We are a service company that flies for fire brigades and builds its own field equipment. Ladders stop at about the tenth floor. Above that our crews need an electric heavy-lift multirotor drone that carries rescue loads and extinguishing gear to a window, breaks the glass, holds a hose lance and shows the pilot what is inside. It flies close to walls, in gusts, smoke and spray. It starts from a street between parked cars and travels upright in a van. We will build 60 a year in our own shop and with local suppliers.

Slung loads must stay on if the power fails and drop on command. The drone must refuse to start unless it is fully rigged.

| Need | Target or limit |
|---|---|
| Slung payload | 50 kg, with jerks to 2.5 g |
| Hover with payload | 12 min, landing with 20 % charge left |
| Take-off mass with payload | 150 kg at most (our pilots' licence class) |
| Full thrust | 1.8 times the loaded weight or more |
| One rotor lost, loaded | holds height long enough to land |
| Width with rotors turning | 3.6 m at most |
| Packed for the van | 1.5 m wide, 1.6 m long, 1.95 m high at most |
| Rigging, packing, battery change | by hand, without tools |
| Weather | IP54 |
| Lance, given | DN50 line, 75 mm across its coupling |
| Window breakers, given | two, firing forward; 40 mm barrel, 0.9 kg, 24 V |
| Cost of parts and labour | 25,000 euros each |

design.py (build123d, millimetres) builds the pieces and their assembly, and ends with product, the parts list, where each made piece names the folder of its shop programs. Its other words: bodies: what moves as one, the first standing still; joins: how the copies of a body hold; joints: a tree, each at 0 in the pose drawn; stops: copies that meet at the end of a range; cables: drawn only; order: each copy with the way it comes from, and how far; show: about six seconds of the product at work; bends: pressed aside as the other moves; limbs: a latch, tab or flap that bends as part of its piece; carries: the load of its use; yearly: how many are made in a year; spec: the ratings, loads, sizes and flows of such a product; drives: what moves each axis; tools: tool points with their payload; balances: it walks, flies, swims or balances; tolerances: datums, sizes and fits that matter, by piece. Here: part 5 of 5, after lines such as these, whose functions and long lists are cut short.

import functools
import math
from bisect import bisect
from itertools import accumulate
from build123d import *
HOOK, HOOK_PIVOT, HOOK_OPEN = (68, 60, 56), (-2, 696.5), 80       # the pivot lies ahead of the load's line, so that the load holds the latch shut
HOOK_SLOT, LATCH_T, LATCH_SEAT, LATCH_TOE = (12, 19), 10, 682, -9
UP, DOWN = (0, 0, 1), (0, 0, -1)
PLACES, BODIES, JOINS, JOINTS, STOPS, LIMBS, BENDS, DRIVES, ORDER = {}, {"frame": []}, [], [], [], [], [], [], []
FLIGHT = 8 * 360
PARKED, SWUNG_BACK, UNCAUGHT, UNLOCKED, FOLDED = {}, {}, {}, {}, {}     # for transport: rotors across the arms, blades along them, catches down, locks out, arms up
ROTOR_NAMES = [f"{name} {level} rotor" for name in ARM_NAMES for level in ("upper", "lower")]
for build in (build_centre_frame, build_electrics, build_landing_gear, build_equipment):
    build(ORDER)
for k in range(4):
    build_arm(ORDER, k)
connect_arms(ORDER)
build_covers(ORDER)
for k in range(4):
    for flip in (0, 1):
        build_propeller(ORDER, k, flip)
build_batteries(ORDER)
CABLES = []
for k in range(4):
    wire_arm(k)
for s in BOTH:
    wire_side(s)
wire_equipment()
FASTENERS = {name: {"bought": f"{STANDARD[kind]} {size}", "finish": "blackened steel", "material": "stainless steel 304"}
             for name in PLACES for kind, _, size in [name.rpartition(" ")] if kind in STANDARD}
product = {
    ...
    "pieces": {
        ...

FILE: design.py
        "Tapping screw 2.9": {"bought": "TAPPING 2.9x9.5"}, "Tapping screw 3.5": {"bought": "TAPPING 3.5x13"},
        **FASTENERS},
    "bodies": BODIES, "joins": JOINS, "joints": JOINTS, "stops": STOPS, "limbs": LIMBS, "bends": BENDS, "drives": DRIVES, "cables": CABLES, "order": ORDER,
    "balances": True,
    "tolerances": {"together": [["Floor plate", "Cheek"], ["Deck plate", "Cheek"]]},
    "tools": [{"on": "Hook latch-1", "at": [0, 0, LATCH_SEAT], "payload_kg": 50}],
    "carries": [{"on": ["Hook latch-1"], "newtons": 1230}],     # the payload at 2.5 g
    "show": [{"move": {**dict.fromkeys(ROTOR_NAMES, FLIGHT / 4), "gimbal yaw": 60, "gimbal pitch": -20}, "seconds": 1.2, "steady": True},
             {"move": {**dict.fromkeys(ROTOR_NAMES, FLIGHT / 2), "gimbal yaw": -40, "gimbal pitch": -90, "gimbal roll": 10}, "seconds": 1.2, "steady": True},
             {"move": {**dict.fromkeys(ROTOR_NAMES, FLIGHT * 3 / 4), "hook": HOOK_OPEN}, "seconds": 1.2, "steady": True},
             {"move": {**PARKED, **UNCAUGHT, "hook": 0, "gimbal yaw": 0, "gimbal pitch": 0, "gimbal roll": 0}, "seconds": 1.4, "steady": True},
             {"move": {**SWUNG_BACK, **UNLOCKED}, "seconds": 0.8}, {"move": FOLDED, "seconds": 1.2}],
    # As drawn, with harness and payload, it lifts off at 141 kg: 1750 and 1880 rpm, 11 of a motor's 15 N m, 19 kW. Its 5.9 kWh last 18 minutes so, and 35 without payload.
    # At the controllers' limit a pair gives 400 and 290 N, twice the weight in all.
    # The bay sheds spray by its overlaps and drains through its floor; what is live inside is sealed itself: units, sealed or greased plugs, coated busbars, varnished hub board
    "spec": {"grams": 78800, "volts": 66.6, "watts": 19000, "ip": 54,
             "loads": [{"on": "Motor base-1", "newtons": 400, "way": UP}, {"on": "Motor base-2", "newtons": 290, "way": UP}]},
}
